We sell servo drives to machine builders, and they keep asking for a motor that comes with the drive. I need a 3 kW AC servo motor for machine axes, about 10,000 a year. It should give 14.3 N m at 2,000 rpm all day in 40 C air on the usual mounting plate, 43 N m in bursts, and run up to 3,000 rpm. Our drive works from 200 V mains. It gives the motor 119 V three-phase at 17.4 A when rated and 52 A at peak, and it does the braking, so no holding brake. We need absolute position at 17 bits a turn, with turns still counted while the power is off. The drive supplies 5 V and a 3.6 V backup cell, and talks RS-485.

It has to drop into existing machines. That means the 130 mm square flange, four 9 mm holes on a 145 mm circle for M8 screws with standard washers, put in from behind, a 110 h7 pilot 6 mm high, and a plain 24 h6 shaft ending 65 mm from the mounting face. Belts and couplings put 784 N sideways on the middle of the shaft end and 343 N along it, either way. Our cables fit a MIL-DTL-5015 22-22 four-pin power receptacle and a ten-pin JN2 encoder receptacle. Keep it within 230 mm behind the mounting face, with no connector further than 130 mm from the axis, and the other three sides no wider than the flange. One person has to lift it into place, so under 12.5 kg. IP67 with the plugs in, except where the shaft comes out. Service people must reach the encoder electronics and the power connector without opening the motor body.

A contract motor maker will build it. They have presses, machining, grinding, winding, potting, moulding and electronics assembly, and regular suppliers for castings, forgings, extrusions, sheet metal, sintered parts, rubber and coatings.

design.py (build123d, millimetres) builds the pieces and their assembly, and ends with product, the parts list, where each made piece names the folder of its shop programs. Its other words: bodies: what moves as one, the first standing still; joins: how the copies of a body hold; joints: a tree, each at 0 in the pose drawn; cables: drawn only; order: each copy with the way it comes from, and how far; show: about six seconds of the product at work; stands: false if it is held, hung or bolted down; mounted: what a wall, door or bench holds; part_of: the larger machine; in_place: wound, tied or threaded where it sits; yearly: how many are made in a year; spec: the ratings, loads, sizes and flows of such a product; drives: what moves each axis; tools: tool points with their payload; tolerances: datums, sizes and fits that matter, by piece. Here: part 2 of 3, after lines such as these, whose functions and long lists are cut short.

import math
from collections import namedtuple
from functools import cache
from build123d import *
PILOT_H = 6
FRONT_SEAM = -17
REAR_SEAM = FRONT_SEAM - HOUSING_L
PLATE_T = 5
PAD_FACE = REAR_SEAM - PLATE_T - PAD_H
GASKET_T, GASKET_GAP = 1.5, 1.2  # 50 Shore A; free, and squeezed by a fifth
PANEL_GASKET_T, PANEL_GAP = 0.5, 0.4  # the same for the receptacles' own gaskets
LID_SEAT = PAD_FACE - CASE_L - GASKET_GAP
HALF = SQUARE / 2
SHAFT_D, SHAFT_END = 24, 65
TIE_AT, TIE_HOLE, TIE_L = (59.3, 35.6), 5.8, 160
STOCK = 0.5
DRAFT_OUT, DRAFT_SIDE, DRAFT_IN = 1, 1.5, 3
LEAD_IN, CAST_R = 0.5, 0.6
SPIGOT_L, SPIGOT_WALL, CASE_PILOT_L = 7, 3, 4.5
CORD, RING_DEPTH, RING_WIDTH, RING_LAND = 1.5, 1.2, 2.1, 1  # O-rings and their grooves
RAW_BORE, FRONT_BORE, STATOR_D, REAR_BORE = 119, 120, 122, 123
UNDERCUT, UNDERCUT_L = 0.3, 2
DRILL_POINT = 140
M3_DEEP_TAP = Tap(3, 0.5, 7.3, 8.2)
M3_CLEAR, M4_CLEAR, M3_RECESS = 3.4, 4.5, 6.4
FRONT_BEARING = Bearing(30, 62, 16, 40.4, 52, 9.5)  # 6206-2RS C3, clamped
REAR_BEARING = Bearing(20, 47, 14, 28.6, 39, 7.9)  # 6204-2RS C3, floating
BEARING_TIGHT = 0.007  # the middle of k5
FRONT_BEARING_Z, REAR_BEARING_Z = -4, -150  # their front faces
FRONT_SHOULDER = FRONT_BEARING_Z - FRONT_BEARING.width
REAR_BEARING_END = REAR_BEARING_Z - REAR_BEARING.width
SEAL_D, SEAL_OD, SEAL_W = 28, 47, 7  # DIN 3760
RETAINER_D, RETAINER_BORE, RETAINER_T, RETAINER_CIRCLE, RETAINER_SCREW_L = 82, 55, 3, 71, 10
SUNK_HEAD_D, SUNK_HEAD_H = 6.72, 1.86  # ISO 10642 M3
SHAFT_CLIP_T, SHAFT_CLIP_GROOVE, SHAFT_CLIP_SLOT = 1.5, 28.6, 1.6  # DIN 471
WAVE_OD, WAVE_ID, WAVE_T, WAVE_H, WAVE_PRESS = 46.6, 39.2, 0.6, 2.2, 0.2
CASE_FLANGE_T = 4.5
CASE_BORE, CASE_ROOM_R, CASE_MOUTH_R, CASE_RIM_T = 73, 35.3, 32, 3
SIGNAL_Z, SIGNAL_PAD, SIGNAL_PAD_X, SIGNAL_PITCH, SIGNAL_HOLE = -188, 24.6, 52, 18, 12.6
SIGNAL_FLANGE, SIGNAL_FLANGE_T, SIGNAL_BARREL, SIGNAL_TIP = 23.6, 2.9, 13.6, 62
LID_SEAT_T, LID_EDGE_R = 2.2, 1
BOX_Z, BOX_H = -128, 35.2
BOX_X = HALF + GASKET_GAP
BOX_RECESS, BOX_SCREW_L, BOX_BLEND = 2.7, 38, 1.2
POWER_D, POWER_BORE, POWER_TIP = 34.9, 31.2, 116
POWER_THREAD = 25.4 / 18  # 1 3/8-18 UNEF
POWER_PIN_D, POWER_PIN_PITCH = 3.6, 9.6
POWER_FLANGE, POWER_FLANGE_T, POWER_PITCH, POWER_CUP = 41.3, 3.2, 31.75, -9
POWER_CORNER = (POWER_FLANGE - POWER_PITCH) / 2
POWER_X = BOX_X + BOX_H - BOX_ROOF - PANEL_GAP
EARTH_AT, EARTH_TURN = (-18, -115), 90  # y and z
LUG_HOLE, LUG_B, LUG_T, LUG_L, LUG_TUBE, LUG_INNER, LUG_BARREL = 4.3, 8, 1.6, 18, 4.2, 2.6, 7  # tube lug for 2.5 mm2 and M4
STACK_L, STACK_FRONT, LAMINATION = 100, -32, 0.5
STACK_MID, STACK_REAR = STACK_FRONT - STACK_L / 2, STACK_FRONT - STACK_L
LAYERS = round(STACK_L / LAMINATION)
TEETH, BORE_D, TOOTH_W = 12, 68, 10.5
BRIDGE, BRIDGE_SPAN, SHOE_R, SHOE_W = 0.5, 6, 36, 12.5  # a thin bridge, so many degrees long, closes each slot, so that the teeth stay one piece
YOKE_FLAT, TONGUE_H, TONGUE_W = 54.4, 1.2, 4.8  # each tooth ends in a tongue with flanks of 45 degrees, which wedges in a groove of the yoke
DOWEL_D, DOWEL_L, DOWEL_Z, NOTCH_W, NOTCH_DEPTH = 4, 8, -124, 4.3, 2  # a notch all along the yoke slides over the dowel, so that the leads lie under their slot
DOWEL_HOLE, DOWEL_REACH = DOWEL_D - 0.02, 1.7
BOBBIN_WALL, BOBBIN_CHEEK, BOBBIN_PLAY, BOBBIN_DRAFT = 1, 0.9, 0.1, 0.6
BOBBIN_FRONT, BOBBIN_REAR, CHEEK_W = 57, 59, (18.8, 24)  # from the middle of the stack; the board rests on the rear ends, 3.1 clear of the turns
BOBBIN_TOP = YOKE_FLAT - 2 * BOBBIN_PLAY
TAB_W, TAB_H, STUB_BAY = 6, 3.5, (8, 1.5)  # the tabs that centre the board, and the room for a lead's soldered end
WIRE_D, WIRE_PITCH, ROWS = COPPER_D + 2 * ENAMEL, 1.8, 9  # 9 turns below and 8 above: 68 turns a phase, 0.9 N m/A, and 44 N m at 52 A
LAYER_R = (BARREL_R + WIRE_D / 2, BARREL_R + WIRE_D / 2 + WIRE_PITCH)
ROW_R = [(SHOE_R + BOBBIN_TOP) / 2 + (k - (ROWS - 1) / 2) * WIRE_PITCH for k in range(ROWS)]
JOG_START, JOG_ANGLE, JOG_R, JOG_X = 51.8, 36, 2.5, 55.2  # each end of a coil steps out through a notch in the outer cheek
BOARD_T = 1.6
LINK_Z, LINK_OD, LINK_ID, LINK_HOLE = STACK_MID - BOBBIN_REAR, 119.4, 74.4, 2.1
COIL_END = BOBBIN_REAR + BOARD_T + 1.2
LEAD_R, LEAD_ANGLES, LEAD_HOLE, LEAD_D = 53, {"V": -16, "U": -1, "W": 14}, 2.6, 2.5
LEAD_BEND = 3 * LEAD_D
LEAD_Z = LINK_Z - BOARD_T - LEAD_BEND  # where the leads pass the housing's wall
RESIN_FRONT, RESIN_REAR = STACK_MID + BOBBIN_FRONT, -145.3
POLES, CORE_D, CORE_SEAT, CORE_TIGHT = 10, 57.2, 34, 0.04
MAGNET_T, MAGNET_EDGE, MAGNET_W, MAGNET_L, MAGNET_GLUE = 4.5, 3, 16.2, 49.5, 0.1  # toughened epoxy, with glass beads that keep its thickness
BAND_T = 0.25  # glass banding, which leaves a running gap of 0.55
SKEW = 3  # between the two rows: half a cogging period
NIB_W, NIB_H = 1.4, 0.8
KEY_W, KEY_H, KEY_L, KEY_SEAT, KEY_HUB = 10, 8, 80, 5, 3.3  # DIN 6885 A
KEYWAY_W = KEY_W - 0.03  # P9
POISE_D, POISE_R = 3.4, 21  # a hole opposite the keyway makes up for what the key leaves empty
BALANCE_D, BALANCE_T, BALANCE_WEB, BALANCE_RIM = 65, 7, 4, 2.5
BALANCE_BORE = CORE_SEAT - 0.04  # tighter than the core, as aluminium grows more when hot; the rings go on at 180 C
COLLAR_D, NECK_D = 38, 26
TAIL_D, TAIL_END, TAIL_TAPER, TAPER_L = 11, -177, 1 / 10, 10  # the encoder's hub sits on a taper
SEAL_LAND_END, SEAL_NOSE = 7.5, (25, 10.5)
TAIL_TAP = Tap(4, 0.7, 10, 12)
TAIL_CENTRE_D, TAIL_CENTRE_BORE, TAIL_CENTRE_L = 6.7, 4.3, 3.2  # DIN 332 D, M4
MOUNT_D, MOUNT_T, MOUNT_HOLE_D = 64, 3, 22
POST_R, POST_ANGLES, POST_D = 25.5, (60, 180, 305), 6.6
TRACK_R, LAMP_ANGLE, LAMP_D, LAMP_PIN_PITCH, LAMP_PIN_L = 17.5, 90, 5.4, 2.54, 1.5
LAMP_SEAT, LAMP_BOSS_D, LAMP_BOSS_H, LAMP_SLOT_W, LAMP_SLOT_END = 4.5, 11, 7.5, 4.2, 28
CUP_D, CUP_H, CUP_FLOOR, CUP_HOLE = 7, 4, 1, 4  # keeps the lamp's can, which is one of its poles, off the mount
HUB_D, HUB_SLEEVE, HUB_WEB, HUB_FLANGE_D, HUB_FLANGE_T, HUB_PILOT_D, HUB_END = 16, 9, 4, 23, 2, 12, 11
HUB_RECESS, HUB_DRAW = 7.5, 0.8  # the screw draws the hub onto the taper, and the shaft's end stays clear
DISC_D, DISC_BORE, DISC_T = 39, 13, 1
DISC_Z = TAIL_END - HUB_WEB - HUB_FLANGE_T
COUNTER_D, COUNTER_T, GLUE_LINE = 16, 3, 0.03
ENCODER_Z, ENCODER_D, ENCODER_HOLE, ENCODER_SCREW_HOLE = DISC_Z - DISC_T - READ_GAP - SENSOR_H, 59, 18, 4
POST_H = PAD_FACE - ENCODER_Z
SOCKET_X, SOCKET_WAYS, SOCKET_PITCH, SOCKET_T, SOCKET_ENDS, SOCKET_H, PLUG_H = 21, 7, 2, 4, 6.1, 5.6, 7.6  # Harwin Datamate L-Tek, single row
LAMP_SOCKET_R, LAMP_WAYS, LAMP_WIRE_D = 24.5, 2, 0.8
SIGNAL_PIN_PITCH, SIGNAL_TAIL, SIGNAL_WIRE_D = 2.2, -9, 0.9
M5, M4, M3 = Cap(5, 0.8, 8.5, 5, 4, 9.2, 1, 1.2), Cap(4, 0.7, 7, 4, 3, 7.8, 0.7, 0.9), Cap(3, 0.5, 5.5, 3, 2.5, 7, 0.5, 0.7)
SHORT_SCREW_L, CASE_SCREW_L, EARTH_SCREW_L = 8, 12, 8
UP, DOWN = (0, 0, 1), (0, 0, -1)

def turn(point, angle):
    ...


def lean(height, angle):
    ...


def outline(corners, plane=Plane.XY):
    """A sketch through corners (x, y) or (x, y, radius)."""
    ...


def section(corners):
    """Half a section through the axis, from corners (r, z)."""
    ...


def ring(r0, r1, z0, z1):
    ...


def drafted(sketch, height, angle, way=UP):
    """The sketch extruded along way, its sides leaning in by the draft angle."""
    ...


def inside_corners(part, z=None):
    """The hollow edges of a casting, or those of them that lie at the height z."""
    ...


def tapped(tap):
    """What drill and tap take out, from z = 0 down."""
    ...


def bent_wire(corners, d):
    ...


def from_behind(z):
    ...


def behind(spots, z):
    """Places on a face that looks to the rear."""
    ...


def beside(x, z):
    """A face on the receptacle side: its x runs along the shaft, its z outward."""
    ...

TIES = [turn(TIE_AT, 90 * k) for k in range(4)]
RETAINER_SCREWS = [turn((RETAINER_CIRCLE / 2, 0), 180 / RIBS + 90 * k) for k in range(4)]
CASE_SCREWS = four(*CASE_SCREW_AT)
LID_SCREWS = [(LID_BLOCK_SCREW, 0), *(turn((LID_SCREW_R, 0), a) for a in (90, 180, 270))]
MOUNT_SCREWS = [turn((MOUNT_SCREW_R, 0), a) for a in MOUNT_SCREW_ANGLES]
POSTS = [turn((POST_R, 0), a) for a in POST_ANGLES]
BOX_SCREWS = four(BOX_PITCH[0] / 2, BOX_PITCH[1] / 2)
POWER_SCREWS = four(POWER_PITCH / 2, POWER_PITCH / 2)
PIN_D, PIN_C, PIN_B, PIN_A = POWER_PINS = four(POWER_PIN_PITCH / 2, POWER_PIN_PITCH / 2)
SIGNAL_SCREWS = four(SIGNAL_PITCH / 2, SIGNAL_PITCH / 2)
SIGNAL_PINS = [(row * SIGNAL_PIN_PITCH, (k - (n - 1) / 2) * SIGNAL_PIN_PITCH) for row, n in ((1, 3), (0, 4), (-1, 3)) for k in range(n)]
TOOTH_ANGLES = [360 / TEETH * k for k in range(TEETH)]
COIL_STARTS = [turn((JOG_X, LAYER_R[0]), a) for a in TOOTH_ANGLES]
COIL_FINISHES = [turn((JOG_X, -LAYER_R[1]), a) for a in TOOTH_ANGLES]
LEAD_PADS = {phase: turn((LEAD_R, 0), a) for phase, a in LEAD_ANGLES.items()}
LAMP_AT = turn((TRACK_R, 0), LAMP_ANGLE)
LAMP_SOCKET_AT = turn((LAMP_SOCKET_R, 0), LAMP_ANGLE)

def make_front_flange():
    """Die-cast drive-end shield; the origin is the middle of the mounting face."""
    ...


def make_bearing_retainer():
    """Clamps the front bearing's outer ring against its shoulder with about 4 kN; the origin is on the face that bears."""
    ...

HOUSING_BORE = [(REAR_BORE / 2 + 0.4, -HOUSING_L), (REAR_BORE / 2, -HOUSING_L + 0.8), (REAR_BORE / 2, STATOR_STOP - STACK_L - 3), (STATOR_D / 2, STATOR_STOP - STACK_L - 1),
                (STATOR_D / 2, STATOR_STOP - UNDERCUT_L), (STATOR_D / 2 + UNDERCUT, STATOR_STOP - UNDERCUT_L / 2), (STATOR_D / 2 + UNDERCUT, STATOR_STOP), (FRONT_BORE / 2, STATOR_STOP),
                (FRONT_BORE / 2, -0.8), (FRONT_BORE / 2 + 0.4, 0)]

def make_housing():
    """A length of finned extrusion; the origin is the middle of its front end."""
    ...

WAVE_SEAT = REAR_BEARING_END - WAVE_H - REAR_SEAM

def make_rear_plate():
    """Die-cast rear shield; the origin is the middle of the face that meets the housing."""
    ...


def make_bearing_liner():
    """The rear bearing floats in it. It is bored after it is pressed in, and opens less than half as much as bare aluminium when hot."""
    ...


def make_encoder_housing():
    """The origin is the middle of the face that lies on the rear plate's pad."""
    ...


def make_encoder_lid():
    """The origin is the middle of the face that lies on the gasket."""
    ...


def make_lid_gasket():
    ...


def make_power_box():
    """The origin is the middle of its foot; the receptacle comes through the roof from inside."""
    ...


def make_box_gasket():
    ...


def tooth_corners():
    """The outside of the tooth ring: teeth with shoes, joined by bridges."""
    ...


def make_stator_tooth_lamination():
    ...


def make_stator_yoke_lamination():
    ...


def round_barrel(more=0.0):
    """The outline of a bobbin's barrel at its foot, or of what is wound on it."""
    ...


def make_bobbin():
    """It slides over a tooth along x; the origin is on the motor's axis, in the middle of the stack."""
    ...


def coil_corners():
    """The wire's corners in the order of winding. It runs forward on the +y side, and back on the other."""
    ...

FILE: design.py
def make_coil():
    """Seventeen turns of enamelled wire in two layers; both ends stand up to the connection board."""
    with BuildPart() as coil:
        add(bent_wire(coil_corners(), WIRE_D))
        chamfer(coil.edges().group_by(Axis.Z)[0], LEAD_IN)
    return coil.part


def make_connection_board():
    """Joins the 24 coil ends into three phases and a star point. The bobbins' tabs centre it before the pointed wires enter."""
    with BuildPart() as board:
        with BuildSketch():
            Circle(LINK_OD / 2)
            Circle(LINK_ID / 2, mode=Mode.SUBTRACT)
            with Locations(*COIL_STARTS, *COIL_FINISHES):
                Circle(LINK_HOLE / 2, mode=Mode.SUBTRACT)
            with Locations(*LEAD_PADS.values()):
                Circle(LEAD_HOLE / 2, mode=Mode.SUBTRACT)
        extrude(amount=BOARD_T)
    return board.part


def make_stator_resin():
    """Poured under vacuum round a mandrel, with the stator in its housing: it fixes coils, board and leads, and takes their heat to the wall.
    What fills the gaps between turns, bobbins and teeth is not drawn"""
    wall = [(r, z + FRONT_SEAM) for r, z in HOUSING_BORE[2:4]]
    inner, outer = SHOE_R + BOBBIN_WALL, BOBBIN_TOP - BOBBIN_WALL
    blocks = [(SHOE_R, inner, CHEEK_W[0], -BOBBIN_FRONT, BOBBIN_FRONT), (SHOE_R, inner, TAB_W, -BOBBIN_REAR - TAB_H, 0),
              (outer, BOBBIN_TOP, CHEEK_W[1], -BOBBIN_REAR, BOBBIN_FRONT), (outer, YOKE_FLAT + TONGUE_H, TONGUE_W, STACK_L / 2, BOBBIN_FRONT)]  # cheeks, tab and ramp
    with BuildPart() as pole:  # the room that a wound bobbin takes
        extrude(round_barrel(WIRE_D + WIRE_PITCH), BOBBIN_TOP - SHOE_R)
        for x0, x1, width, z0, z1 in blocks:
            with Locations((x0, 0, z0)):
                Box(x1 - x0, width, z1 - z0, align=(Align.MIN, Align.CENTER, Align.MIN))
        for y in (LAYER_R[0], -LAYER_R[1]):
            with BuildSketch(Plane.XY.offset(-BOBBIN_REAR)):
                with Locations((JOG_X, y)):
                    Circle(LINK_HOLE / 2)
            extrude(amount=BOBBIN_REAR - COIL_END)
            with Locations(((ROW_R[-1] + JOG_X) / 2, y, -BOBBIN_REAR)):
                Box(JOG_X - ROW_R[-1] + LEAD_HOLE, LEAD_HOLE, BOBBIN_REAR - STACK_L / 2, align=(Align.CENTER, Align.CENTER, Align.MIN))
    with BuildPart() as resin:
        revolve(section([(BORE_D / 2, RESIN_FRONT), (BORE_D / 2, RESIN_REAR), (REAR_BORE / 2, RESIN_REAR), *wall, (STATOR_D / 2, STACK_FRONT), (FRONT_BORE / 2, STACK_FRONT), (FRONT_BORE / 2, RESIN_FRONT)]), Axis.Z)
        with BuildSketch(Plane.XY.offset(STACK_REAR)):
            Circle(REAR_BORE / 2)
            RegularPolygon(YOKE_FLAT - BOBBIN_PLAY, TEETH, major_radius=False, rotation=180 / TEETH, mode=Mode.SUBTRACT)
            add(outline(tooth_corners()))
            with PolarLocations(YOKE_FLAT / math.cos(math.pi / TEETH), TEETH, 180 / TEETH):
                Circle(BOBBIN_CHEEK)
        extrude(amount=STACK_L, mode=Mode.SUBTRACT)
        with Locations((0, 0, STACK_MID)):
            with PolarLocations(0, TEETH):
                add(pole.part, mode=Mode.SUBTRACT)
        revolve(ring(LINK_ID / 2, LINK_OD / 2, LINK_Z - BOARD_T, LINK_Z), Axis.Z, mode=Mode.SUBTRACT)
        with BuildSketch(Plane.XY.offset(LINK_Z)):
            with Locations(*LEAD_PADS.values()):
                Circle(LEAD_D / 2 + LEAD_IN)
        extrude(amount=RESIN_REAR - LINK_Z, mode=Mode.SUBTRACT)
    return resin.part


# ================================================================ Rotor
CORE_STOP, CORE_END = STACK_FRONT + BALANCE_WEB, STACK_REAR - BALANCE_WEB - 1
SEAT_START = FRONT_BEARING_Z + SHAFT_CLIP_SLOT + 1.5
FRONT_SEAT_D, REAR_SEAT_D = FRONT_BEARING.bore + BEARING_TIGHT, REAR_BEARING.bore + BEARING_TIGHT
Seat = namedtuple("Seat", "d start end")
SEATS = dict(output=Seat(SHAFT_D, SHAFT_END, SEAL_NOSE[1]), seal=Seat(SEAL_D, SEAL_LAND_END, SEAT_START), front=Seat(FRONT_SEAT_D, SEAT_START, FRONT_SHOULDER),
             core=Seat(CORE_SEAT + CORE_TIGHT, CORE_END, CORE_STOP), rear=Seat(REAR_SEAT_D, REAR_BEARING_END, REAR_BEARING_Z))
RELIEVED = ("front", "core", "rear")  # a relief groove lies at the shoulder of these seats
CLIP_GROOVE = (SHAFT_CLIP_GROOVE / 2, FRONT_SEAT_D / 2, FRONT_BEARING_Z, FRONT_BEARING_Z + SHAFT_CLIP_SLOT)
CENTRE_D = 5  # the centre hole in the shaft's end


def centre_depth(d):
    """Of a centre hole's cone, from that diameter to its point."""
    return lean(d / 2, 60)


def taper_r(z):
    """Of the tail and of the hub's bore, so far from the shaft's end."""
    return (TAIL_D + TAIL_TAPER * z) / 2


def step(seat, more):
    """A seat's outline from its chamfered start to its shoulder; more is stock on the radius."""
    r, way = seat.d / 2 + more, math.copysign(1, seat.end - seat.start)
    return [(seat.d / 2 - LEAD_IN, seat.start), (r, seat.start + way * (LEAD_IN + more)), (r, seat.end)]


def shaft_front(more=0.0):
    return [*step(SEATS["output"], more), (SEAL_NOSE[0] / 2 + more, SEAL_NOSE[1]), (SEAL_D / 2 + more, SEAL_LAND_END), (SEAL_D / 2 + more, SEAT_START), *step(SEATS["front"], more), (COLLAR_D / 2, FRONT_SHOULDER)]


def shaft_rear(more=0.0):
    tail = [(taper_r(0) - LEAD_IN, TAIL_END), (taper_r(LEAD_IN + more) + more, TAIL_END + LEAD_IN + more), (taper_r(TAPER_L) + more, TAIL_END + TAPER_L), (taper_r(TAPER_L) + more, REAR_BEARING_END)]
    return [*tail, *step(SEATS["rear"], more), (NECK_D / 2, REAR_BEARING_Z), (NECK_D / 2, CORE_END), *step(SEATS["core"], more), (COLLAR_D / 2, CORE_STOP)]


def relief(seat):
    return seat.d / 2 - UNDERCUT, seat.d / 2, seat.end, seat.end - math.copysign(UNDERCUT_L, seat.end - seat.start)


def make_shaft():
    with BuildPart() as shaft:
        revolve(section([(0, SHAFT_END - centre_depth(CENTRE_D)), (CENTRE_D / 2, SHAFT_END), *shaft_front(), *reversed(shaft_rear()), (0, TAIL_END)]), Axis.Z)
        for groove in (CLIP_GROOVE, *(relief(SEATS[name]) for name in RELIEVED)):
            revolve(ring(*groove), Axis.Z, mode=Mode.SUBTRACT)
        with BuildSketch(beside(CORE_SEAT / 2 - KEY_SEAT, STACK_MID)):
            SlotOverall(KEY_L, KEYWAY_W)
        extrude(amount=KEY_H, mode=Mode.SUBTRACT)
        with Locations(from_behind(TAIL_END)):
            add(tapped(TAIL_TAP), mode=Mode.SUBTRACT)
        throat = [(TAIL_CENTRE_D / 2, 0), (TAIL_CENTRE_BORE / 2, centre_depth(TAIL_CENTRE_D - TAIL_CENTRE_BORE)), (TAIL_CENTRE_BORE / 2, TAIL_CENTRE_L), (0, TAIL_CENTRE_L + lean(TAIL_CENTRE_BORE / 2, 90 - DRILL_POINT / 2))]
        revolve(section([(0, TAIL_END), *((r, TAIL_END + z) for r, z in throat)]), Axis.Z, mode=Mode.SUBTRACT)
    return shaft.part


def core_rim(more=0.0):
    """Nibs space the magnets. They lie half the skew off the keyway, so that a stack turned over gives the second row."""
    with BuildSketch() as sketch:
        Circle(CORE_D / 2 + more)
        with PolarLocations(CORE_D / 2, POLES, 180 / POLES + SKEW / 2):
            RectangleRounded(2 * (NIB_H + more), NIB_W + 2 * more, 0.3 + more)
    return sketch.sketch


def rotor_outline():
    rim = core_rim()
    with BuildSketch() as sketch:
        add(rim)
        Circle(CORE_SEAT / 2, mode=Mode.SUBTRACT)
        with Locations((CORE_SEAT / 2, 0)):
            RectangleRounded(2 * KEY_HUB, KEY_W + 0.04, 0.3, mode=Mode.SUBTRACT)
        with Locations((-POISE_R, 0)):
            Circle(POISE_D / 2, mode=Mode.SUBTRACT)
    return sketch.sketch


def make_rotor_lamination():
    with BuildPart() as sheet:
        extrude(rotor_outline(), LAMINATION, dir=UP)
    return sheet.part


MAGNET_SEAT = CORE_D / 2 + MAGNET_GLUE
MAGNET_FOOT = math.sqrt(MAGNET_SEAT**2 - (MAGNET_W / 2) ** 2)


def make_magnet_adhesive():
    """Spread round a half of the core, under a row of magnets."""
    with BuildPart() as bed:
        extrude(core_rim(MAGNET_GLUE), MAGNET_L / 2, both=True)
        extrude(core_rim(), MAGNET_L / 2, both=True, mode=Mode.SUBTRACT)
    return bed.part


def make_magnet():
    """An arc that thins toward its edges, against cogging; the origin is on the axis."""
    half = MAGNET_W / 2
    with BuildPart() as magnet:
        with BuildSketch():
            with BuildLine():
                ThreePointArc((MAGNET_FOOT, -half), (MAGNET_SEAT, 0), (MAGNET_FOOT, half))
                ThreePointArc((MAGNET_FOOT + MAGNET_EDGE, -half), (MAGNET_SEAT + MAGNET_T, 0), (MAGNET_FOOT + MAGNET_EDGE, half))
                for y in (-half, half):
                    Line((MAGNET_FOOT, y), (MAGNET_FOOT + MAGNET_EDGE, y))
            make_face()
        extrude(amount=MAGNET_L / 2, both=True)
    return magnet.part


def make_magnet_band():
    """Wound taut over a row, from crown to crown: at 100 MPa it presses each magnet in with 760 N, ten times its pull at top speed."""
    rise = MAGNET_SEAT + MAGNET_T - MAGNET_FOOT - MAGNET_EDGE
    crown = ((MAGNET_W / 2) ** 2 + rise**2) / (2 * rise)
    taut = lambda r: outline([turn((MAGNET_SEAT + MAGNET_T - crown + r / math.cos(math.pi / POLES), 0, r), 360 / POLES * k) for k in range(POLES)])
    with BuildPart() as band:
        extrude(taut(crown + BAND_T), MAGNET_L / 2, both=True)
        extrude(taut(crown), MAGNET_L / 2, both=True, mode=Mode.SUBTRACT)
    return band.part


BALANCE_INSIDE = [(BALANCE_D / 2 - BALANCE_RIM, BALANCE_T), (BALANCE_D / 2 - BALANCE_RIM, BALANCE_WEB), (BALANCE_BORE / 2 + LEAD_IN, BALANCE_WEB), (BALANCE_BORE / 2, BALANCE_WEB - LEAD_IN)]


def make_balance_ring():
    """Clamps an end of the core and covers the magnets' ends. Putty laid inside its rim corrects up to 50 g mm; the origin is on the core."""
    r, bore, c = BALANCE_D / 2, BALANCE_BORE / 2, LEAD_IN
    with BuildPart() as disc:
        revolve(section([*BALANCE_INSIDE, (bore, c), (bore + c, 0), (r - c, 0), (r, c), (r, BALANCE_T - c), (r - c, BALANCE_T)]), Axis.Z)
    return disc.part


def make_key():
    with BuildPart() as key:
        with BuildSketch():
            SlotOverall(KEY_L, KEY_W)
        extrude(amount=KEY_H)
        chamfer(key.edges().group_by(Axis.Z)[0] + key.edges().group_by(Axis.Z)[-1], LEAD_IN)
    return key.part


# ================================================================ Encoder
@cache
def mount_casting():
    r = MOUNT_D / 2 - 0.1
    with BuildPart() as mount:
        revolve(section([(MOUNT_HOLE_D / 2, 0), (r - LEAD_IN, 0), (r, -LEAD_IN), (r - 0.1, -MOUNT_T), (MOUNT_HOLE_D / 2 + 0.2, -MOUNT_T)]), Axis.Z)
        with BuildSketch(Plane.XY.offset(-MOUNT_T), mode=Mode.PRIVATE) as posts:
            with Locations(*POSTS):
                Circle(POST_D / 2 + lean(POST_H - MOUNT_T, 2))
        add(drafted(posts.sketch, POST_H + STOCK - MOUNT_T, 2, DOWN))
        with BuildSketch(Plane.XY.offset(-MOUNT_T), mode=Mode.PRIVATE) as boss:
            with Locations(LAMP_AT):
                Circle(LAMP_BOSS_D / 2 + 0.2)
        add(drafted(boss.sketch, LAMP_BOSS_H - MOUNT_T, DRAFT_IN, DOWN))
        fillet(inside_corners(mount.part), CAST_R)
        with BuildSketch(Plane.XY.offset(-LAMP_BOSS_H), mode=Mode.PRIVATE) as pocket:  # for the lamp's cup
            with Locations(LAMP_AT):
                Circle(CUP_D / 2 + 0.05 + lean(LAMP_BOSS_H - LAMP_SEAT, DRAFT_IN))
        add(drafted(pocket.sketch, LAMP_BOSS_H - LAMP_SEAT, DRAFT_IN), mode=Mode.SUBTRACT)
        with BuildSketch(Plane.XY.offset(-LAMP_BOSS_H), mode=Mode.PRIVATE) as slot:  # right through, for the lamp's pins and wires
            with Locations(Location(turn(((TRACK_R + LAMP_SLOT_END - LAMP_SLOT_W / 2) / 2, 0), LAMP_ANGLE), LAMP_ANGLE)):
                SlotCenterToCenter(LAMP_SLOT_END - LAMP_SLOT_W / 2 - TRACK_R, LAMP_SLOT_W + 2 * lean(LAMP_BOSS_H, DRAFT_IN))
        add(drafted(slot.sketch, LAMP_BOSS_H, DRAFT_IN), mode=Mode.SUBTRACT)
        with Locations(*((x, y, -MOUNT_T / 2) for x, y in MOUNT_SCREWS)):
            Cone(M3_CLEAR / 2 + 0.15, M3_CLEAR / 2, MOUNT_T, mode=Mode.SUBTRACT)
    return mount.part


def make_encoder_mount():
    """Carries the lamp below the disc and the board above it; the origin is the middle of its foot."""
    with BuildPart() as mount:
        add(mount_casting())
        revolve(ring(0, MOUNT_D / 2, -POST_H, -POST_H - STOCK), Axis.Z, mode=Mode.SUBTRACT)
        with Locations(*behind(POSTS, -POST_H)):
            add(tapped(M3_DEEP_TAP), mode=Mode.SUBTRACT)
    return mount.part


HUB_OUTSIDE = [(HUB_PILOT_D / 2 - LEAD_IN, -HUB_END), (HUB_PILOT_D / 2, LEAD_IN - HUB_END), (HUB_PILOT_D / 2, -HUB_WEB - HUB_FLANGE_T), (HUB_FLANGE_D / 2, -HUB_WEB - HUB_FLANGE_T),
               (HUB_FLANGE_D / 2, -HUB_WEB), (HUB_D / 2, -HUB_WEB), (HUB_D / 2, HUB_SLEEVE - LEAD_IN), (HUB_D / 2 - LEAD_IN, HUB_SLEEVE)]
HUB_BORE = [(taper_r(HUB_SLEEVE) + LEAD_IN, HUB_SLEEVE), (taper_r(HUB_SLEEVE - LEAD_IN), HUB_SLEEVE - LEAD_IN), (taper_r(-HUB_DRAW), -HUB_DRAW), (M4_CLEAR / 2, -HUB_DRAW)]


def make_encoder_hub():
    """The central screw draws it onto the taper for good; the zero is stored in the controller. The origin is level with the shaft's end."""
    with BuildPart() as hub:
        revolve(section([*HUB_OUTSIDE, *HUB_BORE, (M4_CLEAR / 2, -HUB_WEB), (HUB_RECESS / 2, -HUB_WEB), (HUB_RECESS / 2, -HUB_END)]), Axis.Z)
    return hub.part


def glued_ring(bore, d, t):
    with BuildPart() as part:
        revolve(ring(bore / 2, d / 2, 0, t), Axis.Z)
        chamfer(part.edges().filter_by(GeomType.CIRCLE).group_by(SortBy.RADIUS)[0], 0.3)
    return part.part


def make_code_disc():
    """Its bore clears the hub's pilot, so that its tracks can be centred on the running shaft."""
    return glued_ring(DISC_BORE, DISC_D, DISC_T)


def make_counter_magnet():
    return glued_ring(HUB_PILOT_D + 2 * GLUE_LINE, COUNTER_D, COUNTER_T)


def make_lamp():
    """The origin is the middle of its base."""
    with BuildPart() as lamp:
        revolve(section([(0, 0), (LAMP_D / 2, 0), (LAMP_D / 2, 1.6), (2.35, 1.6), (2.35, 5), (2, 5), (1.4, 6.4, 1.2), (0, 6.4)]), Axis.Z)
        with BuildSketch():  # its pins, in their sleeves
            with GridLocations(LAMP_PIN_PITCH, 0, 2, 1):
                Circle(LAMP_WIRE_D / 2)
        extrude(amount=-LAMP_PIN_L)
    return lamp.part


def make_lamp_cup():
    bore = LAMP_D / 2 + GLUE_LINE
    with BuildPart() as cup:
        revolve(section([(CUP_HOLE / 2, 0), (CUP_D / 2 - 0.3, 0), (CUP_D / 2, 0.3), (CUP_D / 2, CUP_H), (bore + 0.3, CUP_H), (bore, CUP_H - 0.3), (bore, CUP_FLOOR), (CUP_HOLE / 2, CUP_FLOOR)]), Axis.Z)
    return cup.part


def make_encoder_board():
    """The photodiode array lies on its underside. The board is shifted up to 0.5 on its screws, until the signals show the array on its tracks."""
    with BuildPart() as board:
        with BuildSketch():
            Circle(ENCODER_D / 2)
            Circle(ENCODER_HOLE / 2, mode=Mode.SUBTRACT)
            with Locations(*((x, -y) for x, y in POSTS)):
                Circle(ENCODER_SCREW_HOLE / 2, mode=Mode.SUBTRACT)
        extrude(amount=BOARD_T)
    return board.part


def make_socket(ways):
    """Its solder tails stand 1.4 through the board, outside the disc's rim; they are not drawn"""
    wide = SOCKET_ENDS + (ways - 1) * SOCKET_PITCH
    with BuildPart() as socket:
        Box(SOCKET_T, wide, SOCKET_H, align=(Align.CENTER, Align.CENTER, Align.MIN))
        with Locations((0.3, 0, 1)):  # off centre: the plug goes in one way
            Box(2.6, wide - 1.6, SOCKET_H, align=(Align.CENTER, Align.CENTER, Align.MIN), mode=Mode.SUBTRACT)
    return socket.part


def make_plug(ways):
    wide = SOCKET_ENDS + (ways - 1) * SOCKET_PITCH
    with BuildPart() as plug:
        with Locations((0.3, 0, 1)):
            Box(2.64, wide - 1.6, SOCKET_H, align=(Align.CENTER, Align.CENTER, Align.MIN))
        with Locations((0, 0, SOCKET_H)):
            Box(SOCKET_T - 0.4, wide - 1, PLUG_H - SOCKET_H, align=(Align.CENTER, Align.CENTER, Align.MIN))
    return plug.part


# ================================================================ Receptacles
POWER_L = POWER_TIP - POWER_X
INSERT_FRONT, INSERT_BACK = 6, -5
INSERT_BEAD = (POWER_BORE / 2 - 1, POWER_BORE / 2 + 0.6, 1, 3)  # it holds the insert in the shell


def panel(side, corner, hole, pitch):
    """A receptacle's square flange."""
    with BuildSketch() as sketch:
        RectangleRounded(side, side, corner)
        Circle(hole / 2, mode=Mode.SUBTRACT)
        with GridLocations(pitch, pitch, 2, 2):
            Circle(M3_CLEAR / 2, mode=Mode.SUBTRACT)
    return sketch.sketch


def make_power_shell():
    """The origin is the middle of the flange's front face."""
    r, crests = POWER_D / 2, [POWER_L - 1 - k * POWER_THREAD for k in range(10)]
    thread = [c for z in crests for c in ((r, z), (r, z - 0.2), (r - 0.75, z - 0.1 - POWER_THREAD / 2))]
    with BuildPart() as shell:
        revolve(section([(POWER_BORE / 2, INSERT_BACK), (POWER_BORE / 2, POWER_L), (r - 0.8, POWER_L), *thread, (r, crests[-1] - POWER_THREAD), (r, INSERT_BACK)]), Axis.Z)
        extrude(panel(POWER_FLANGE, POWER_CORNER, POWER_BORE, POWER_PITCH), POWER_FLANGE_T, dir=DOWN)
        revolve(ring(*INSERT_BEAD), Axis.Z, mode=Mode.SUBTRACT)
        with Locations((POWER_BORE / 2, 0, INSERT_FRONT)):  # the key
            Box(2, 2.2, POWER_L - INSERT_FRONT - 1.5, align=(Align.CENTER, Align.CENTER, Align.MIN))
    return shell.part


def make_power_insert():
    pin = make_power_pin()
    with BuildPart() as insert:
        with BuildSketch(Plane.XY.offset(INSERT_BACK)):
            Circle(POWER_BORE / 2)
        extrude(amount=INSERT_FRONT - INSERT_BACK)
        revolve(ring(*INSERT_BEAD), Axis.Z)
        with Locations(*POWER_PINS):
            add(pin, mode=Mode.SUBTRACT)
    return insert.part


def make_power_pin():
    r, tip = POWER_PIN_D / 2, POWER_L - 2.5
    with BuildPart() as pin:
        revolve(section([(0, tip), (r, tip, r - 0.2), (r, INSERT_BACK), (r + 0.8, INSERT_BACK), (r + 0.8, POWER_CUP), (r, POWER_CUP), (r, INSERT_BACK - 1), (0, INSERT_BACK - 1)]), Axis.Z)
        Cylinder(r + 0.6, 2)  # a collar, moulded into the insert
    return pin.part


def make_power_gasket():
    with BuildPart() as gasket:
        extrude(panel(POWER_FLANGE, POWER_CORNER + 1, POWER_D + 0.2, POWER_PITCH), PANEL_GASKET_T, dir=UP)
    return gasket.part


SIGNAL_X = SIGNAL_PAD_X + PANEL_GAP
SIGNAL_L, SIGNAL_PIN_D = SIGNAL_TIP - SIGNAL_X, 0.8


def make_signal_body():
    """The origin is the middle of the flange's back."""
    r, back, pin = SIGNAL_BARREL / 2, SIGNAL_TAIL + 2, make_signal_pin()
    with BuildPart() as body:
        revolve(section([(0, back), (5.7, back), (5.7, 0), (r, 0), (r, SIGNAL_L - 0.3), (r - 0.3, SIGNAL_L), (r - 1, SIGNAL_L), (r - 1, SIGNAL_FLANGE_T), (0, SIGNAL_FLANGE_T)]), Axis.Z)
        extrude(panel(SIGNAL_FLANGE, 3, SIGNAL_BARREL - 1, SIGNAL_PITCH), SIGNAL_FLANGE_T, dir=UP)
        for side in (1, -1):  # the ramps that the plug's ring locks behind
            ramp = outline([(-1.2, SIGNAL_L - 3.8), (2.6, SIGNAL_L - 0.4), (2.6, SIGNAL_L - 3.8)], Plane((0, side * (r - 0.8), 0), x_dir=(side, 0, 0), z_dir=(0, -side, 0)))
            extrude(ramp, 1.4, dir=(0, side, 0))
        with Locations(*SIGNAL_PINS):
            add(pin, mode=Mode.SUBTRACT)
    return body.part


def make_signal_pin():
    with BuildPart() as pin:
        revolve(section([(0, SIGNAL_TAIL), (SIGNAL_PIN_D / 2, SIGNAL_TAIL), (SIGNAL_PIN_D / 2, SIGNAL_L - 1.5, 0.3), (0, SIGNAL_L - 1.5)]), Axis.Z)
        Cylinder(SIGNAL_PIN_D / 2 + 0.35, 2)  # a collar, moulded into the body
    return pin.part


def make_signal_gasket():
    with BuildPart() as gasket:
        extrude(panel(SIGNAL_FLANGE, 3, SIGNAL_HOLE, SIGNAL_PITCH), PANEL_GASKET_T, dir=UP)
    return gasket.part


def make_earth_lug():
    end = LUG_L - LUG_B / 2
    with BuildPart() as lug:
        with BuildSketch():
            Circle(LUG_B / 2)
            with Locations((LUG_B / 4, 0)):
                Rectangle(LUG_B / 2 + 0.2, LUG_B)
            Circle(LUG_HOLE / 2, mode=Mode.SUBTRACT)
        extrude(amount=LUG_T)
        with BuildSketch(Plane.YZ.offset(LUG_B / 2)):  # the flat palm opens into the tube
            with Locations((0, LUG_T / 2)):
                RectangleRounded(LUG_B, LUG_T, 0.2 * LUG_T)
        with BuildSketch(Plane.YZ.offset(end - LUG_BARREL)):
            with Locations((0, LUG_TUBE / 2)):
                RectangleRounded(LUG_TUBE, LUG_TUBE, LUG_TUBE / 2 - 0.02)  # as good as round
        loft()
        with BuildSketch(Plane.YZ.offset(end - LUG_BARREL)):
            with Locations((0, LUG_TUBE / 2)):
                Circle(LUG_TUBE / 2)
        extrude(amount=LUG_BARREL)
        with BuildSketch(Plane.YZ.offset(end)):
            with Locations((0, LUG_TUBE / 2)):
                Circle(LUG_INNER / 2)
        extrude(amount=-LUG_BARREL, mode=Mode.SUBTRACT)
        with Locations((end - LUG_BARREL + 1.3, 0, LUG_TUBE)):
            Cylinder(0.8, LUG_TUBE, mode=Mode.SUBTRACT)  # to see that the wire is home
    return lug.part


# ================================================================ Standard parts
def make_inner_ring(bearing):
    r, w = bearing.bore / 2, bearing.width
    with BuildPart() as inner:
        revolve(section([(r, 0, 1), (bearing.shoulder / 2, 0), (bearing.shoulder / 2, w), (r, w, 1)]), Axis.Z)
        with Locations((0, 0, w / 2)):  # the raceway
            Torus((bearing.bore + bearing.outside) / 4, bearing.ball / 2 + 0.02, mode=Mode.SUBTRACT)
    return inner.part


def make_outer_ring(bearing):
    r, land, lip, w = bearing.outside / 2, bearing.land / 2, bearing.shoulder / 2 + 0.02, bearing.width
    with BuildPart() as outer:
        revolve(section([(lip, 0.5), (land, 0.5), (land, 0), (r, 0, 1), (r, w, 1), (land, w), (land, w - 0.5), (lip, w - 0.5)]), Axis.Z)
        with Locations((0, 0, w / 2)):
            Torus((bearing.bore + bearing.outside) / 4, bearing.ball / 2)
    return outer.part


def make_oil_seal():
    """The air side lies on z = 0; a dust lip, and a main lip under its garter spring."""
    r, h, w = SEAL_D / 2, (SEAL_OD - SEAL_D) / 2, SEAL_W
    case = [(0.93, 0), (1, 0.1), (1, 0.9), (0.93, 1), (0.76, 1), (0.72, 0.95), (0.72, 0.28)]
    lips = [(0.3, 0.28), (0.25, 0.42), (0.3, 0.56), (0.41, 0.6), (0.41, 0.72), (0.36, 0.8), (0.36, 0.88), (0.3, 0.95), (0.23, 0.95), (0, 0.72), (0.205, 0.28), (0.2, 0.18), (0, 0.1), (0, 0.04), (0.22, 0)]
    with BuildPart() as seal:
        revolve(section([*((r + a * h, b * w) for a, b in case), *((r + a * w, b * w) for a, b in lips)]), Axis.Z)
    return seal.part

def make_shaft_circlip():
    inner, wide, lug, hole, gap = SHAFT_CLIP_GROOVE / 2, 3.5, 5, 2, 4.2
    with BuildPart() as clip:
        with BuildSketch():
            with Locations((0, 0.2 * wide)):
                Circle(inner + 0.8 * wide)
            Rectangle(gap + 4 * hole, inner + lug, align=(Align.CENTER, Align.MAX))
            Circle(inner + lug, mode=Mode.INTERSECT)
            Circle(inner, mode=Mode.SUBTRACT)
            Rectangle(gap, 2 * inner, align=(Align.CENTER, Align.MAX), mode=Mode.SUBTRACT)
            with Locations((0, hole + 0.5 - inner - lug)):
                with GridLocations(gap + 2 * hole, 0, 2, 1):
                    Circle(hole / 2, mode=Mode.SUBTRACT)
        extrude(amount=SHAFT_CLIP_T)
    return clip.part


def make_wave_washer():
    """Three waves, drawn a little into the bearing's outer ring; free, it is 3.9 high."""
    rise = (WAVE_H + WAVE_PRESS - WAVE_T) / 2
    rim = lambda d: Edge.make_spline([(*turn((d / 2, 0), a), rise + rise * math.cos(math.radians(3 * a))) for a in range(0, 360, 10)], periodic=True)
    with BuildPart() as washer:
        extrude(Face.make_surface_from_curves(rim(WAVE_ID), rim(WAVE_OD)), WAVE_T, dir=UP)
    return washer.part


def make_dowel():
    """ISO 2338."""
    with BuildPart() as dowel:
        Cylinder(DOWEL_D / 2, DOWEL_L, align=(Align.CENTER, Align.CENTER, Align.MIN))
        chamfer(dowel.edges().filter_by(GeomType.CIRCLE), 0.4)
    return dowel.part


def make_o_ring(bore):
    """For a spigot in that bore."""
    with BuildPart() as o_ring:
        Torus((bore - CORD) / 2, CORD / 2)
    return o_ring.part


def make_cap_screw(size, length, washers=True):
    """A socket cap screw, with a captive spring washer and plain washer; the origin is on the face that bears."""
    r, head, lift = size.d / 2, size.head / 2, (size.washer_t + size.spring_t) * washers
    stack = [(size.washer_d / 2, 0), (size.washer_d / 2, size.washer_t), (head - 0.6, size.washer_t), (head + 0.1, size.washer_t + 0.2), (head + 0.1, lift - 0.2), (head - 0.6, lift)] * washers
    with BuildPart() as screw:
        revolve(section([(0, lift - length), (0.76 * r, lift - length), (r, lift - length + 0.24 * r), (r, 0), *stack, (head, lift), (head, lift + 0.9 * size.high), (head - 0.1 * size.high, lift + size.high), (0, lift + size.high)]), Axis.Z)
        with BuildSketch(Plane.XY.offset(lift + size.high)):
            RegularPolygon(size.key / 2, 6, major_radius=False)
        extrude(amount=-0.55 * size.high, mode=Mode.SUBTRACT)
    return screw.part


def make_sunk_screw(length):
    """ISO 10642 M3; the origin is on top of its head."""
    with BuildPart() as screw:
        revolve(section([(0, -length), (1.2, -length), (1.5, 0.3 - length), (1.5, -SUNK_HEAD_H), (SUNK_HEAD_D / 2, 0), (0, 0)]), Axis.Z)
        with BuildSketch():
            RegularPolygon(1, 6, major_radius=False)
        extrude(amount=-1.1, mode=Mode.SUBTRACT)
    return screw.part


def make_pan_screw(length):
    """ISO 7045 M3."""
    with BuildPart() as screw:
        revolve(section([(0, -length), (1.15, -length), (1.5, 0.36 - length), (1.5, 0), (2.8, 0), (2.8, 1.6, 0.9), (1.4, 2.4, 2), (0, 2.4)]), Axis.Z)
        with BuildSketch(Plane.XY.offset(2.4)):
            Rectangle(3, 0.7)
            Rectangle(0.7, 3)
        extrude(amount=-1.4, mode=Mode.SUBTRACT)
    return screw.part


# ================================================================ Assembly
MOTOR = Location(Plane((0, 0, HALF), x_dir=(0, 1, 0), z_dir=(1, 0, 0)))
EARTH = beside(HALF, BOX_Z).location * Pos(BOX_Z - EARTH_AT[1], EARTH_AT[0]) * Rot(0, 0, EARTH_TURN)
RING_MID = RING_LAND + RING_WIDTH / 2
GASKET_SINK, PANEL_SINK = (GASKET_T - GASKET_GAP) / 2, (PANEL_GASKET_T - PANEL_GAP) / 2


def at(z):
    return MOTOR * Pos(0, 0, z)


def rear(z, spot=(0, 0)):
    return MOTOR * Pos(*spot) * from_behind(z)


def side(x, z, spot=(0, 0)):
    return MOTOR * beside(x, z).location * Pos(*spot)


LAMP_SOCKET = rear(ENCODER_Z - BOARD_T, LAMP_SOCKET_AT) * Rot(0, 0, -LAMP_ANGLE)

if __name__ == "__main__":
    tooth_sheet, yoke_sheet, rotor_sheet = make_stator_tooth_lamination(), make_stator_yoke_lamination(), make_rotor_lamination()
    bobbin, coil, adhesive, magnet, band, balance_ring = make_bobbin(), make_coil(), make_magnet_adhesive(), make_magnet(), make_magnet_band(), make_balance_ring()
    tie_screw, case_screw, board_screw, sunk_screw = make_cap_screw(M5, TIE_L), make_cap_screw(M4, CASE_SCREW_L), make_cap_screw(M3, SHORT_SCREW_L), make_sunk_screw(RETAINER_SCREW_L)
    short_screw, box_screw, power_pin, signal_pin = make_pan_screw(SHORT_SCREW_L), make_pan_screw(BOX_SCREW_L), make_power_pin(), make_signal_pin()
    layer_z = [STACK_FRONT - (k + 1) * LAMINATION for k in range(LAYERS)]
    assembly = Compound(children=[
        at(0) * make_front_flange(),  # Front flange-1
        at(FRONT_SEAM) * make_housing(),  # Housing-1
        at(REAR_SEAM) * make_rear_plate(),  # Rear plate-1
        at(REAR_SEAM + WAVE_SEAT) * make_bearing_liner(),  # Bearing liner-1
        *[rear(REAR_SEAM - PLATE_T, spot) * tie_screw for spot in TIES],  # Tie screw
        at(FRONT_SEAM - RING_MID) * make_o_ring(FRONT_BORE),  # Front O-ring-1
        at(REAR_SEAM + RING_MID) * make_o_ring(REAR_BORE),  # Rear O-ring-1
        *[at(z) * tooth_sheet for z in layer_z],  # Stator tooth lamination
        *[at(z) * yoke_sheet for z in layer_z],  # Stator yoke lamination
        *[at(STACK_MID) * Rot(0, 0, a) * bobbin for a in TOOTH_ANGLES],  # Bobbin
        *[at(STACK_MID) * Rot(0, 0, a) * coil for a in TOOTH_ANGLES],  # Stator coil
        at(LINK_Z - BOARD_T) * make_connection_board(),  # Connection board-1
        at(0) * make_stator_resin(),  # Stator resin-1
        side(STATOR_D / 2 - DOWEL_REACH, DOWEL_Z) * make_dowel(),  # Stator dowel-1
        at(0) * make_shaft(),  # Shaft-1
        side(CORE_SEAT / 2 - KEY_SEAT, STACK_MID) * make_key(),  # Core key-1
        *[at(z) * rotor_sheet for z in layer_z[:LAYERS // 2]],  # Rotor lamination
        *[rear(z + LAMINATION) * rotor_sheet for z in layer_z[LAYERS // 2:]],  # Rotor lamination
        *[place * adhesive for place in (at(STACK_MID + STACK_L / 4), rear(STACK_MID - STACK_L / 4))],  # Magnet adhesive
        *[at(STACK_MID + row * STACK_L / 4) * Rot(0, 0, 360 / POLES * k + row * SKEW / 2) * magnet for row in (1, -1) for k in range(POLES)],  # Rotor magnet
        *[at(STACK_MID + row * STACK_L / 4) * Rot(0, 0, row * SKEW / 2) * band for row in (1, -1)],  # Magnet band
        *[place * balance_ring for place in (at(STACK_FRONT), rear(STACK_REAR))],  # Balance ring
        at(FRONT_SHOULDER) * make_inner_ring(FRONT_BEARING),  # Front bearing inner ring-1
        at(FRONT_SHOULDER) * make_outer_ring(FRONT_BEARING),  # Front bearing outer ring-1
        at(REAR_BEARING_END) * make_inner_ring(REAR_BEARING),  # Rear bearing inner ring-1
        at(REAR_BEARING_END) * make_outer_ring(REAR_BEARING),  # Rear bearing outer ring-1
        rear(FRONT_SHOULDER) * make_bearing_retainer(),  # Bearing retainer-1
        *[rear(FRONT_SHOULDER - RETAINER_T, spot) * sunk_screw for spot in RETAINER_SCREWS],  # Retainer screw with thread lock
        at(FRONT_BEARING_Z) * make_shaft_circlip(),  # Shaft circlip-1
        at(REAR_BEARING_END - WAVE_H) * make_wave_washer(),  # Wave washer-1
        rear(PILOT_H) * make_oil_seal(),  # Oil seal-1
        at(PAD_FACE) * make_encoder_mount(),  # Encoder mount-1
        *[rear(PAD_FACE - MOUNT_T, spot) * short_screw for spot in MOUNT_SCREWS],  # Pan screw
        rear(PAD_FACE - LAMP_SEAT, LAMP_AT) * make_lamp_cup(),  # Lamp cup-1
        rear(PAD_FACE - LAMP_SEAT - CUP_FLOOR, LAMP_AT) * make_lamp(),  # Encoder lamp-1
        at(TAIL_END) * make_encoder_hub(),  # Encoder hub-1
        rear(DISC_Z) * make_code_disc(),  # Encoder disc-1
        rear(DISC_Z - DISC_T) * make_counter_magnet(),  # Turn counter magnet-1
        rear(TAIL_END - HUB_WEB) * make_cap_screw(M4, CASE_SCREW_L, washers=False),  # Hub screw with thread lock-1
        rear(ENCODER_Z) * make_encoder_board(),  # Encoder board-1
        *[rear(ENCODER_Z - BOARD_T, spot) * board_screw for spot in POSTS],  # Board screw
        rear(ENCODER_Z - BOARD_T, (SOCKET_X, 0)) * make_socket(SOCKET_WAYS),  # Harness socket-1
        rear(ENCODER_Z - BOARD_T, (SOCKET_X, 0)) * make_plug(SOCKET_WAYS),  # Harness plug-1
        LAMP_SOCKET * make_socket(LAMP_WAYS),  # Lamp socket-1
        LAMP_SOCKET * make_plug(LAMP_WAYS),  # Lamp plug-1
        at(PAD_FACE - RING_MID) * make_o_ring(CASE_BORE),  # Encoder O-ring-1
        at(PAD_FACE) * make_encoder_housing(),  # Encoder housing-1
        *[rear(PAD_FACE - CASE_FLANGE_T, spot) * case_screw for spot in CASE_SCREWS],  # Encoder housing screw
        side(SIGNAL_PAD_X - PANEL_SINK, SIGNAL_Z) * make_signal_gasket(),  # Encoder receptacle gasket-1
        side(SIGNAL_X, SIGNAL_Z) * make_signal_body(),  # Encoder receptacle-1
        *[side(SIGNAL_X, SIGNAL_Z, spot) * signal_pin for spot in SIGNAL_PINS],  # Encoder receptacle pin
        *[side(SIGNAL_X + SIGNAL_FLANGE_T, SIGNAL_Z, spot) * short_screw for spot in SIGNAL_SCREWS],  # Pan screw
        at(LID_SEAT - GASKET_SINK) * make_lid_gasket(),  # Lid gasket-1
        at(LID_SEAT) * make_encoder_lid(),  # Encoder lid-1
        *[rear(LID_SEAT - LID_SEAT_T, spot) * short_screw for spot in LID_SCREWS],  # Pan screw
        MOTOR * EARTH * make_earth_lug(),  # Earth lug-1
        MOTOR * EARTH * Pos(0, 0, LUG_T) * make_cap_screw(M4, EARTH_SCREW_L),  # Earth screw-1
        side(HALF - GASKET_SINK, BOX_Z) * make_box_gasket(),  # Box gasket-1
        side(BOX_X, BOX_Z) * make_power_box(),  # Power box-1
        *[side(BOX_X + BOX_H - BOX_RECESS, BOX_Z, spot) * box_screw for spot in BOX_SCREWS],  # Box screw
        side(POWER_X - PANEL_SINK, BOX_Z) * make_power_gasket(),  # Power receptacle gasket-1
        side(POWER_X, BOX_Z) * make_power_shell(),  # Power receptacle shell-1
        side(POWER_X, BOX_Z) * make_power_insert(),  # Power receptacle insert-1
        *[side(POWER_X, BOX_Z, spot) * power_pin for spot in POWER_PINS],  # Power receptacle pin
        *[side(POWER_X - POWER_FLANGE_T, BOX_Z, spot) * from_behind(0) * short_screw for spot in POWER_SCREWS],  # Pan screw
    ])


# ================================================================ Product
def copies(name, first, last):
    return [f"{name}-{k}" for k in range(first, last + 1)]


def made(folder, material, finish, **more):
    return {"folder": folder, "material": material, "finish": finish, **more}


def bought(name, material, finish, grams, **more):
    return {"bought": name, "material": material, "finish": finish, "grams": grams, **more}


def sems(size, length, grams):
    thread = {"male": True, "d": size.d, "pitch": size.pitch, "from": [0, 0, 0], "to": [0, 0, size.washer_t + size.spring_t - length]}
    return bought(f"socket cap screw M{size.d}x{length} 10.9 with captive spring washer and plain washer", "steel", "#6b6862 zinc steel", grams, threads=[thread])


def fit(d, z, size, position=0.03, ra=0.8):
    return {"at": [0, d / 2, z], "size": size, "position": position, "ra": ra}


def face(r, z, place=0.03):
    return {"at": [r, 0, z], "place": place}


def groove_floor(groove):
    """It leaves the O-ring 13 to 24% of squeeze."""
    floor, _, *flanks = groove
    return fit(2 * floor, sum(flanks) / 2, "js8", 0.05, 1.6)


def drawing(seat, register, *features):
    """Datum A is the face on which the piece seats, B its register."""
    return {"general": "ISO 2768-mK", "datums": [seat, register["at"]], "features": [{key: value for key, value in register.items() if key != "position"}, *features]}


def put(names, way, travel):
    return {"put": [names] if isinstance(names, str) else names, "from": way, "travel": travel}


def stack(name, sheets):
    """Laminations are laid one on the other, and their varnish is baked to bond them."""
    return {"group": name, "steps": [{"put": sheets[:1]}, *(put(sheet, REAR, 2) for sheet in sheets[1:])]}


def world(x, y, z):
    return [z, x, y + HALF]


def radial(angle):
    return [0, *turn((1, 0), angle)]


def cable(d, finish, *points):
    """Through points (place, direction) in the motor's frame."""
    return {"d": d, "finish": finish, "through": [["stator", world(*p), [way[2], way[0], way[1]]] for p, way in points]}


def wire(d, bend, finish, *corners):
    """With a bend of that radius at each corner between its ends."""
    corners = [*map(Vector, corners)]
    points = [(corners[0], (corners[1] - corners[0]).normalized())]
    for before, corner, after in zip(corners, corners[1:], corners[2:]):
        u, v = (corner - before).normalized(), (after - corner).normalized()
        half = u.get_angle(v) / 2
        reach, rise = lean(bend, half), bend / math.cos(math.radians(half)) - bend
        arc = [(corner - u * reach, u), (corner + (v - u).normalized() * rise, (u + v).normalized()), (corner + v * reach, v)]
        points += [point for point in arc if (point[0] - points[-1][0]).length > 0.5]
    points += [(corners[-1], v)] * ((corners[-1] - points[-1][0]).length > 0.01)
    return cable(d, finish, *((tuple(place), tuple(way)) for place, way in points))


def lead(pin, finish, *corners):
    """From the first corner to a pin's solder cup."""
    cup = Vector(POWER_X + POWER_CUP, pin[1], BOX_Z - pin[0])
    return wire(LEAD_D, LEAD_BEND, finish, *corners, cup - (LEAD_BEND, 0, 0), cup)


def phase_lead(phase, pin, finish, *loop):
    x, y = LEAD_PADS[phase]
    return lead(pin, finish, (x, y, LINK_Z - BOARD_T), (x, y, LEAD_Z), (BOX_X + LEAD_BEND + 1, y, LEAD_Z), *loop)


def earth_lead(pin, finish, run, *loop):
    mouth = EARTH * Pos(LUG_L - LUG_B / 2, 0, LUG_TUBE / 2)
    return lead(pin, finish, mouth.position, (mouth * Pos(run, 0)).position, *loop)


def signal_wire(k, pin, finish):
    y, z, top, bend = (k - (SOCKET_WAYS - 1) / 2) * SOCKET_PITCH, SIGNAL_Z - pin[0], ENCODER_Z - BOARD_T - PLUG_H, 4.2
    return cable(SIGNAL_WIRE_D, finish, ((SIGNAL_X + SIGNAL_TAIL, pin[1], z), (-1, 0, 0)), ((CASE_ROOM_R, pin[1], z), (-1, 0, 0)), ((SOCKET_X + 2 * bend, y, top - 1.5), (0, 0, -1)),
                 ((SOCKET_X + bend, y, top - 1.5 - bend), (-1, 0, 0)), ((SOCKET_X, y, top - 1.5), (0, 0, 1)), ((SOCKET_X, y, top), (0, 0, 1)))


def lamp_wire(pole, finish):
    """From a pin of the lamp along the mount's slot, round the board's rim, and into the plug."""
    bend, base, top, rim = 3 * LAMP_WIRE_D, PAD_FACE - LAMP_SEAT - CUP_FLOOR + LAMP_PIN_L, ENCODER_Z - BOARD_T - PLUG_H, ENCODER_D / 2 + 2
    pin, way, rise = pole * LAMP_PIN_PITCH / 2, pole * SOCKET_PITCH / 2, LAMP_SLOT_END - LAMP_SLOT_W / 2
    corners = [(TRACK_R, pin, base), (TRACK_R, pin, base + bend), (rise, pin, base + bend), (rise, pin, base - 2), (rim, way, DISC_Z), (rim, way, top - bend - 1), (LAMP_SOCKET_R, way, top - bend - 1), (LAMP_SOCKET_R, way, top)]
    return wire(LAMP_WIRE_D, bend, finish, *(turn(c, LAMP_ANGLE) for c in corners))


FRONT, REAR, OUT, IN = [1, 0, 0], [-1, 0, 0], [0, 1, 0], [0, -1, 0]
TOOTH_SHEETS, YOKE_SHEETS, ROTOR_SHEETS = (copies(name, 1, LAYERS) for name in ("Stator tooth lamination", "Stator yoke lamination", "Rotor lamination"))
CORES = (ROTOR_SHEETS[:LAYERS // 2], ROTOR_SHEETS[LAYERS // 2:])
BEDS, BANDS, RETAINER_SET = copies("Magnet adhesive", 1, 2), copies("Magnet band", 1, 2), copies("Retainer screw with thread lock", 1, 4)
MAGNETS, BOBBINS, COILS = copies("Rotor magnet", 1, 2 * POLES), copies("Bobbin", 1, TEETH), copies("Stator coil", 1, TEETH)
FRONT_RINGS, REAR_RINGS = ([f"{end} bearing {which} ring-1" for which in ("inner", "outer")] for end in ("Front", "Rear"))
POWER_UNIT = ["Power receptacle shell-1", "Power receptacle insert-1", *copies("Power receptacle pin", 1, 4)]
SIGNAL_UNIT = ["Encoder receptacle-1", *copies("Encoder receptacle pin", 1, len(SIGNAL_PINS))]
POWER_NAME = "power receptacle MIL-DTL-5015 22-22P, long barrel for rear mounting, 4 pins, 46 A, 500 V"
SIGNAL_NAME = "encoder receptacle JN2, 10 pins, 3 A, IP67"
# The frame runs at over 100 C at rated duty in air of 40 C: seals, grease and all in the encoder are of grades for 125 C or more.
FRONT_NAME, REAR_NAME = (f"deep-groove ball bearing {size}, FKM seals, polyurea ester grease" for size in ("6206-2RS C3, 30 x 62 x 16", "6204-2RS C3, 20 x 47 x 14"))
SEAL_RUBBER, GASKET_RUBBER = "rubber FKM", "rubber HNBR"
SILICON_STEEL, BLACK = "electrical steel M400-50A", "#24211f paint"
SHAFT_FITS = dict(front="js5", rear="js5", output="h6", seal="h8", core="js6")  # on the sizes as drawn
SPIGOT_LAND = (RING_LAND + RING_WIDTH + SPIGOT_L - LEAD_IN) / 2  # the middle of the band that centres a shield
WIRE_COLOURS = ("red", "black", "#e08aa0", "#8a5a2b", "#58b0e0", "#7a4aa0", "#3f9b3a")

product = {
    "name": "AC servo motor, 3 kW, 130 mm flange",
    "yearly": 10000,
    "part_of": "machine axis",
    "stands": False,
    "mounted": ["Front flange-1"],
    "pieces": {
        "Front flange": made("front_flange", "aluminium A380", BLACK),
        "Housing": made("housing", "aluminium 6063-T6", BLACK),
        "Rear plate": made("rear_plate", "aluminium A380", BLACK),
        "Bearing retainer": made("bearing_retainer", "mild steel S235", "zinc steel"),
        "Bearing liner": made("bearing_liner", "structural steel S355", "bright steel"),
        "Encoder housing": made("encoder_housing", "aluminium A380", "#57524e paint"),
        "Encoder lid": made("encoder_lid", "aluminium A380", BLACK),
        "Power box": made("power_box", "aluminium A380", "#323236 paint"),
        "Stator tooth lamination": made("tooth_lamination", SILICON_STEEL, "steel"),
        "Stator yoke lamination": made("yoke_lamination", SILICON_STEEL, "steel"),
        "Bobbin": made("bobbin", "PPS-GF40", "#c9b48a plastic"),
        "Stator coil": made("coil", "copper", "copper"),
        "Connection board": made("connection_board", "FR4", "green"),
        "Shaft": made("shaft", "steel C45", "bright steel"),
        "Rotor lamination": made("rotor_lamination", SILICON_STEEL, "steel"),
        "Balance ring": made("balance_ring", "aluminium 6061-T6", "aluminium"),
        "Encoder mount": made("encoder_mount", "aluminium A380", "aluminium"),
        "Encoder hub": made("encoder_hub", "stainless steel 303", "stainless steel"),
        "Encoder board": made("encoder_board", "FR4", "green"),
        "Lid gasket": made("lid_gasket", GASKET_RUBBER, "black rubber"),
        "Box gasket": made("box_gasket", GASKET_RUBBER, "black rubber"),
        "Rotor magnet": bought(f"NdFeB arc magnet N48SH {MAGNET_W} x {MAGNET_T} x {MAGNET_L}, nickel plated, magnetised on the rotor", "NdFeB", "nickel", 24.4),
        "Magnet adhesive": bought(f"toughened epoxy resin adhesive, class F, with glass beads of {MAGNET_GLUE}", "epoxy resin", "#8a8578 plastic", 1.2),
        "Magnet band": bought(f"glass banding tape in class F resin, wound under tension to {BAND_T} thick and cured", "glass fibre", "#e4dcc0 plastic", 4.9),
        "Stator resin": bought("potting resin, filled epoxy, class F, 1 W/m K", "epoxy resin", "#3a3632 plastic", 430),
        "Core key": bought("parallel key DIN6885 A 10 x 8 x 80, steel C45", "steel C45", "bright steel", 48),
        "Stator dowel": {"bought": f"ISO2338 {DOWEL_D}x{DOWEL_L}"},
        "Front bearing inner ring": bought(FRONT_NAME, "bearing steel 100Cr6", "bright steel", 60),
        "Front bearing outer ring": bought(FRONT_NAME, "bearing steel 100Cr6", "bright steel", 140),
        "Rear bearing inner ring": bought(REAR_NAME, "bearing steel 100Cr6", "bright steel", 30),
        "Rear bearing outer ring": bought(REAR_NAME, "bearing steel 100Cr6", "bright steel", 76),
        "Shaft circlip": bought("shaft circlip DIN 471 30 x 1.5, groove 28.6 x 1.6", "spring steel", "blackened spring steel", 3.2),
        "Wave washer": bought("wave spring washer for bearing 6204, 46.6 x 39.2 x 0.6, 90 N", "spring steel", "bright steel", 2.3, flexible=True),
        "Oil seal": bought("rotary shaft seal DIN 3760 28 x 47 x 7, type AS, FKM", SEAL_RUBBER, "black rubber", 17),
        "Front O-ring": {"bought": f"ORING {FRONT_BORE - 2 * CORD:g}x{CORD}", "material": SEAL_RUBBER},
        "Rear O-ring": {"bought": f"ORING {REAR_BORE - 2 * CORD:g}x{CORD}", "material": SEAL_RUBBER},
        "Encoder O-ring": {"bought": f"ORING {CASE_BORE - 2 * CORD:g}x{CORD}", "material": SEAL_RUBBER},
        "Encoder disc": bought(f"glass code disc {DISC_D} x {DISC_BORE} x {DISC_T} for iC-PN3924, nonius tracks of 1024, 1023 and 992 lines", "glass", "clear", 2.7),
        "Turn counter magnet": bought("ring magnet N35SH 16 x 12 x 3, magnetised across", "NdFeB", "nickel", 2),
        "Encoder lamp": bought("infrared LED 850 nm 20 mA with lens, TO-46, rated 125 C, with two FEP wires", "steel", "gold", 0.4),
        "Lamp cup": bought("insulating mounting cup for TO-46, glass-filled PBT", "PBT-GF30", "white plastic", 0.1),
        "Lamp socket": bought("board socket Harwin Datamate L-Tek, 2 ways, 3 A, rated 125 C", "PPS-GF40", "black plastic", 0.3),
        "Lamp plug": bought("latching plug Harwin Datamate L-Tek, 2 ways, 3 A, rated 125 C", "PPS-GF40", "black plastic", 0.2),
        "Harness socket": bought("board socket Harwin Datamate L-Tek, 7 ways, 3 A, rated 125 C", "PPS-GF40", "black plastic", 0.6),
        "Harness plug": bought("latching plug Harwin Datamate L-Tek, 7 ways, 3 A, rated 125 C", "PPS-GF40", "black plastic", 0.7),
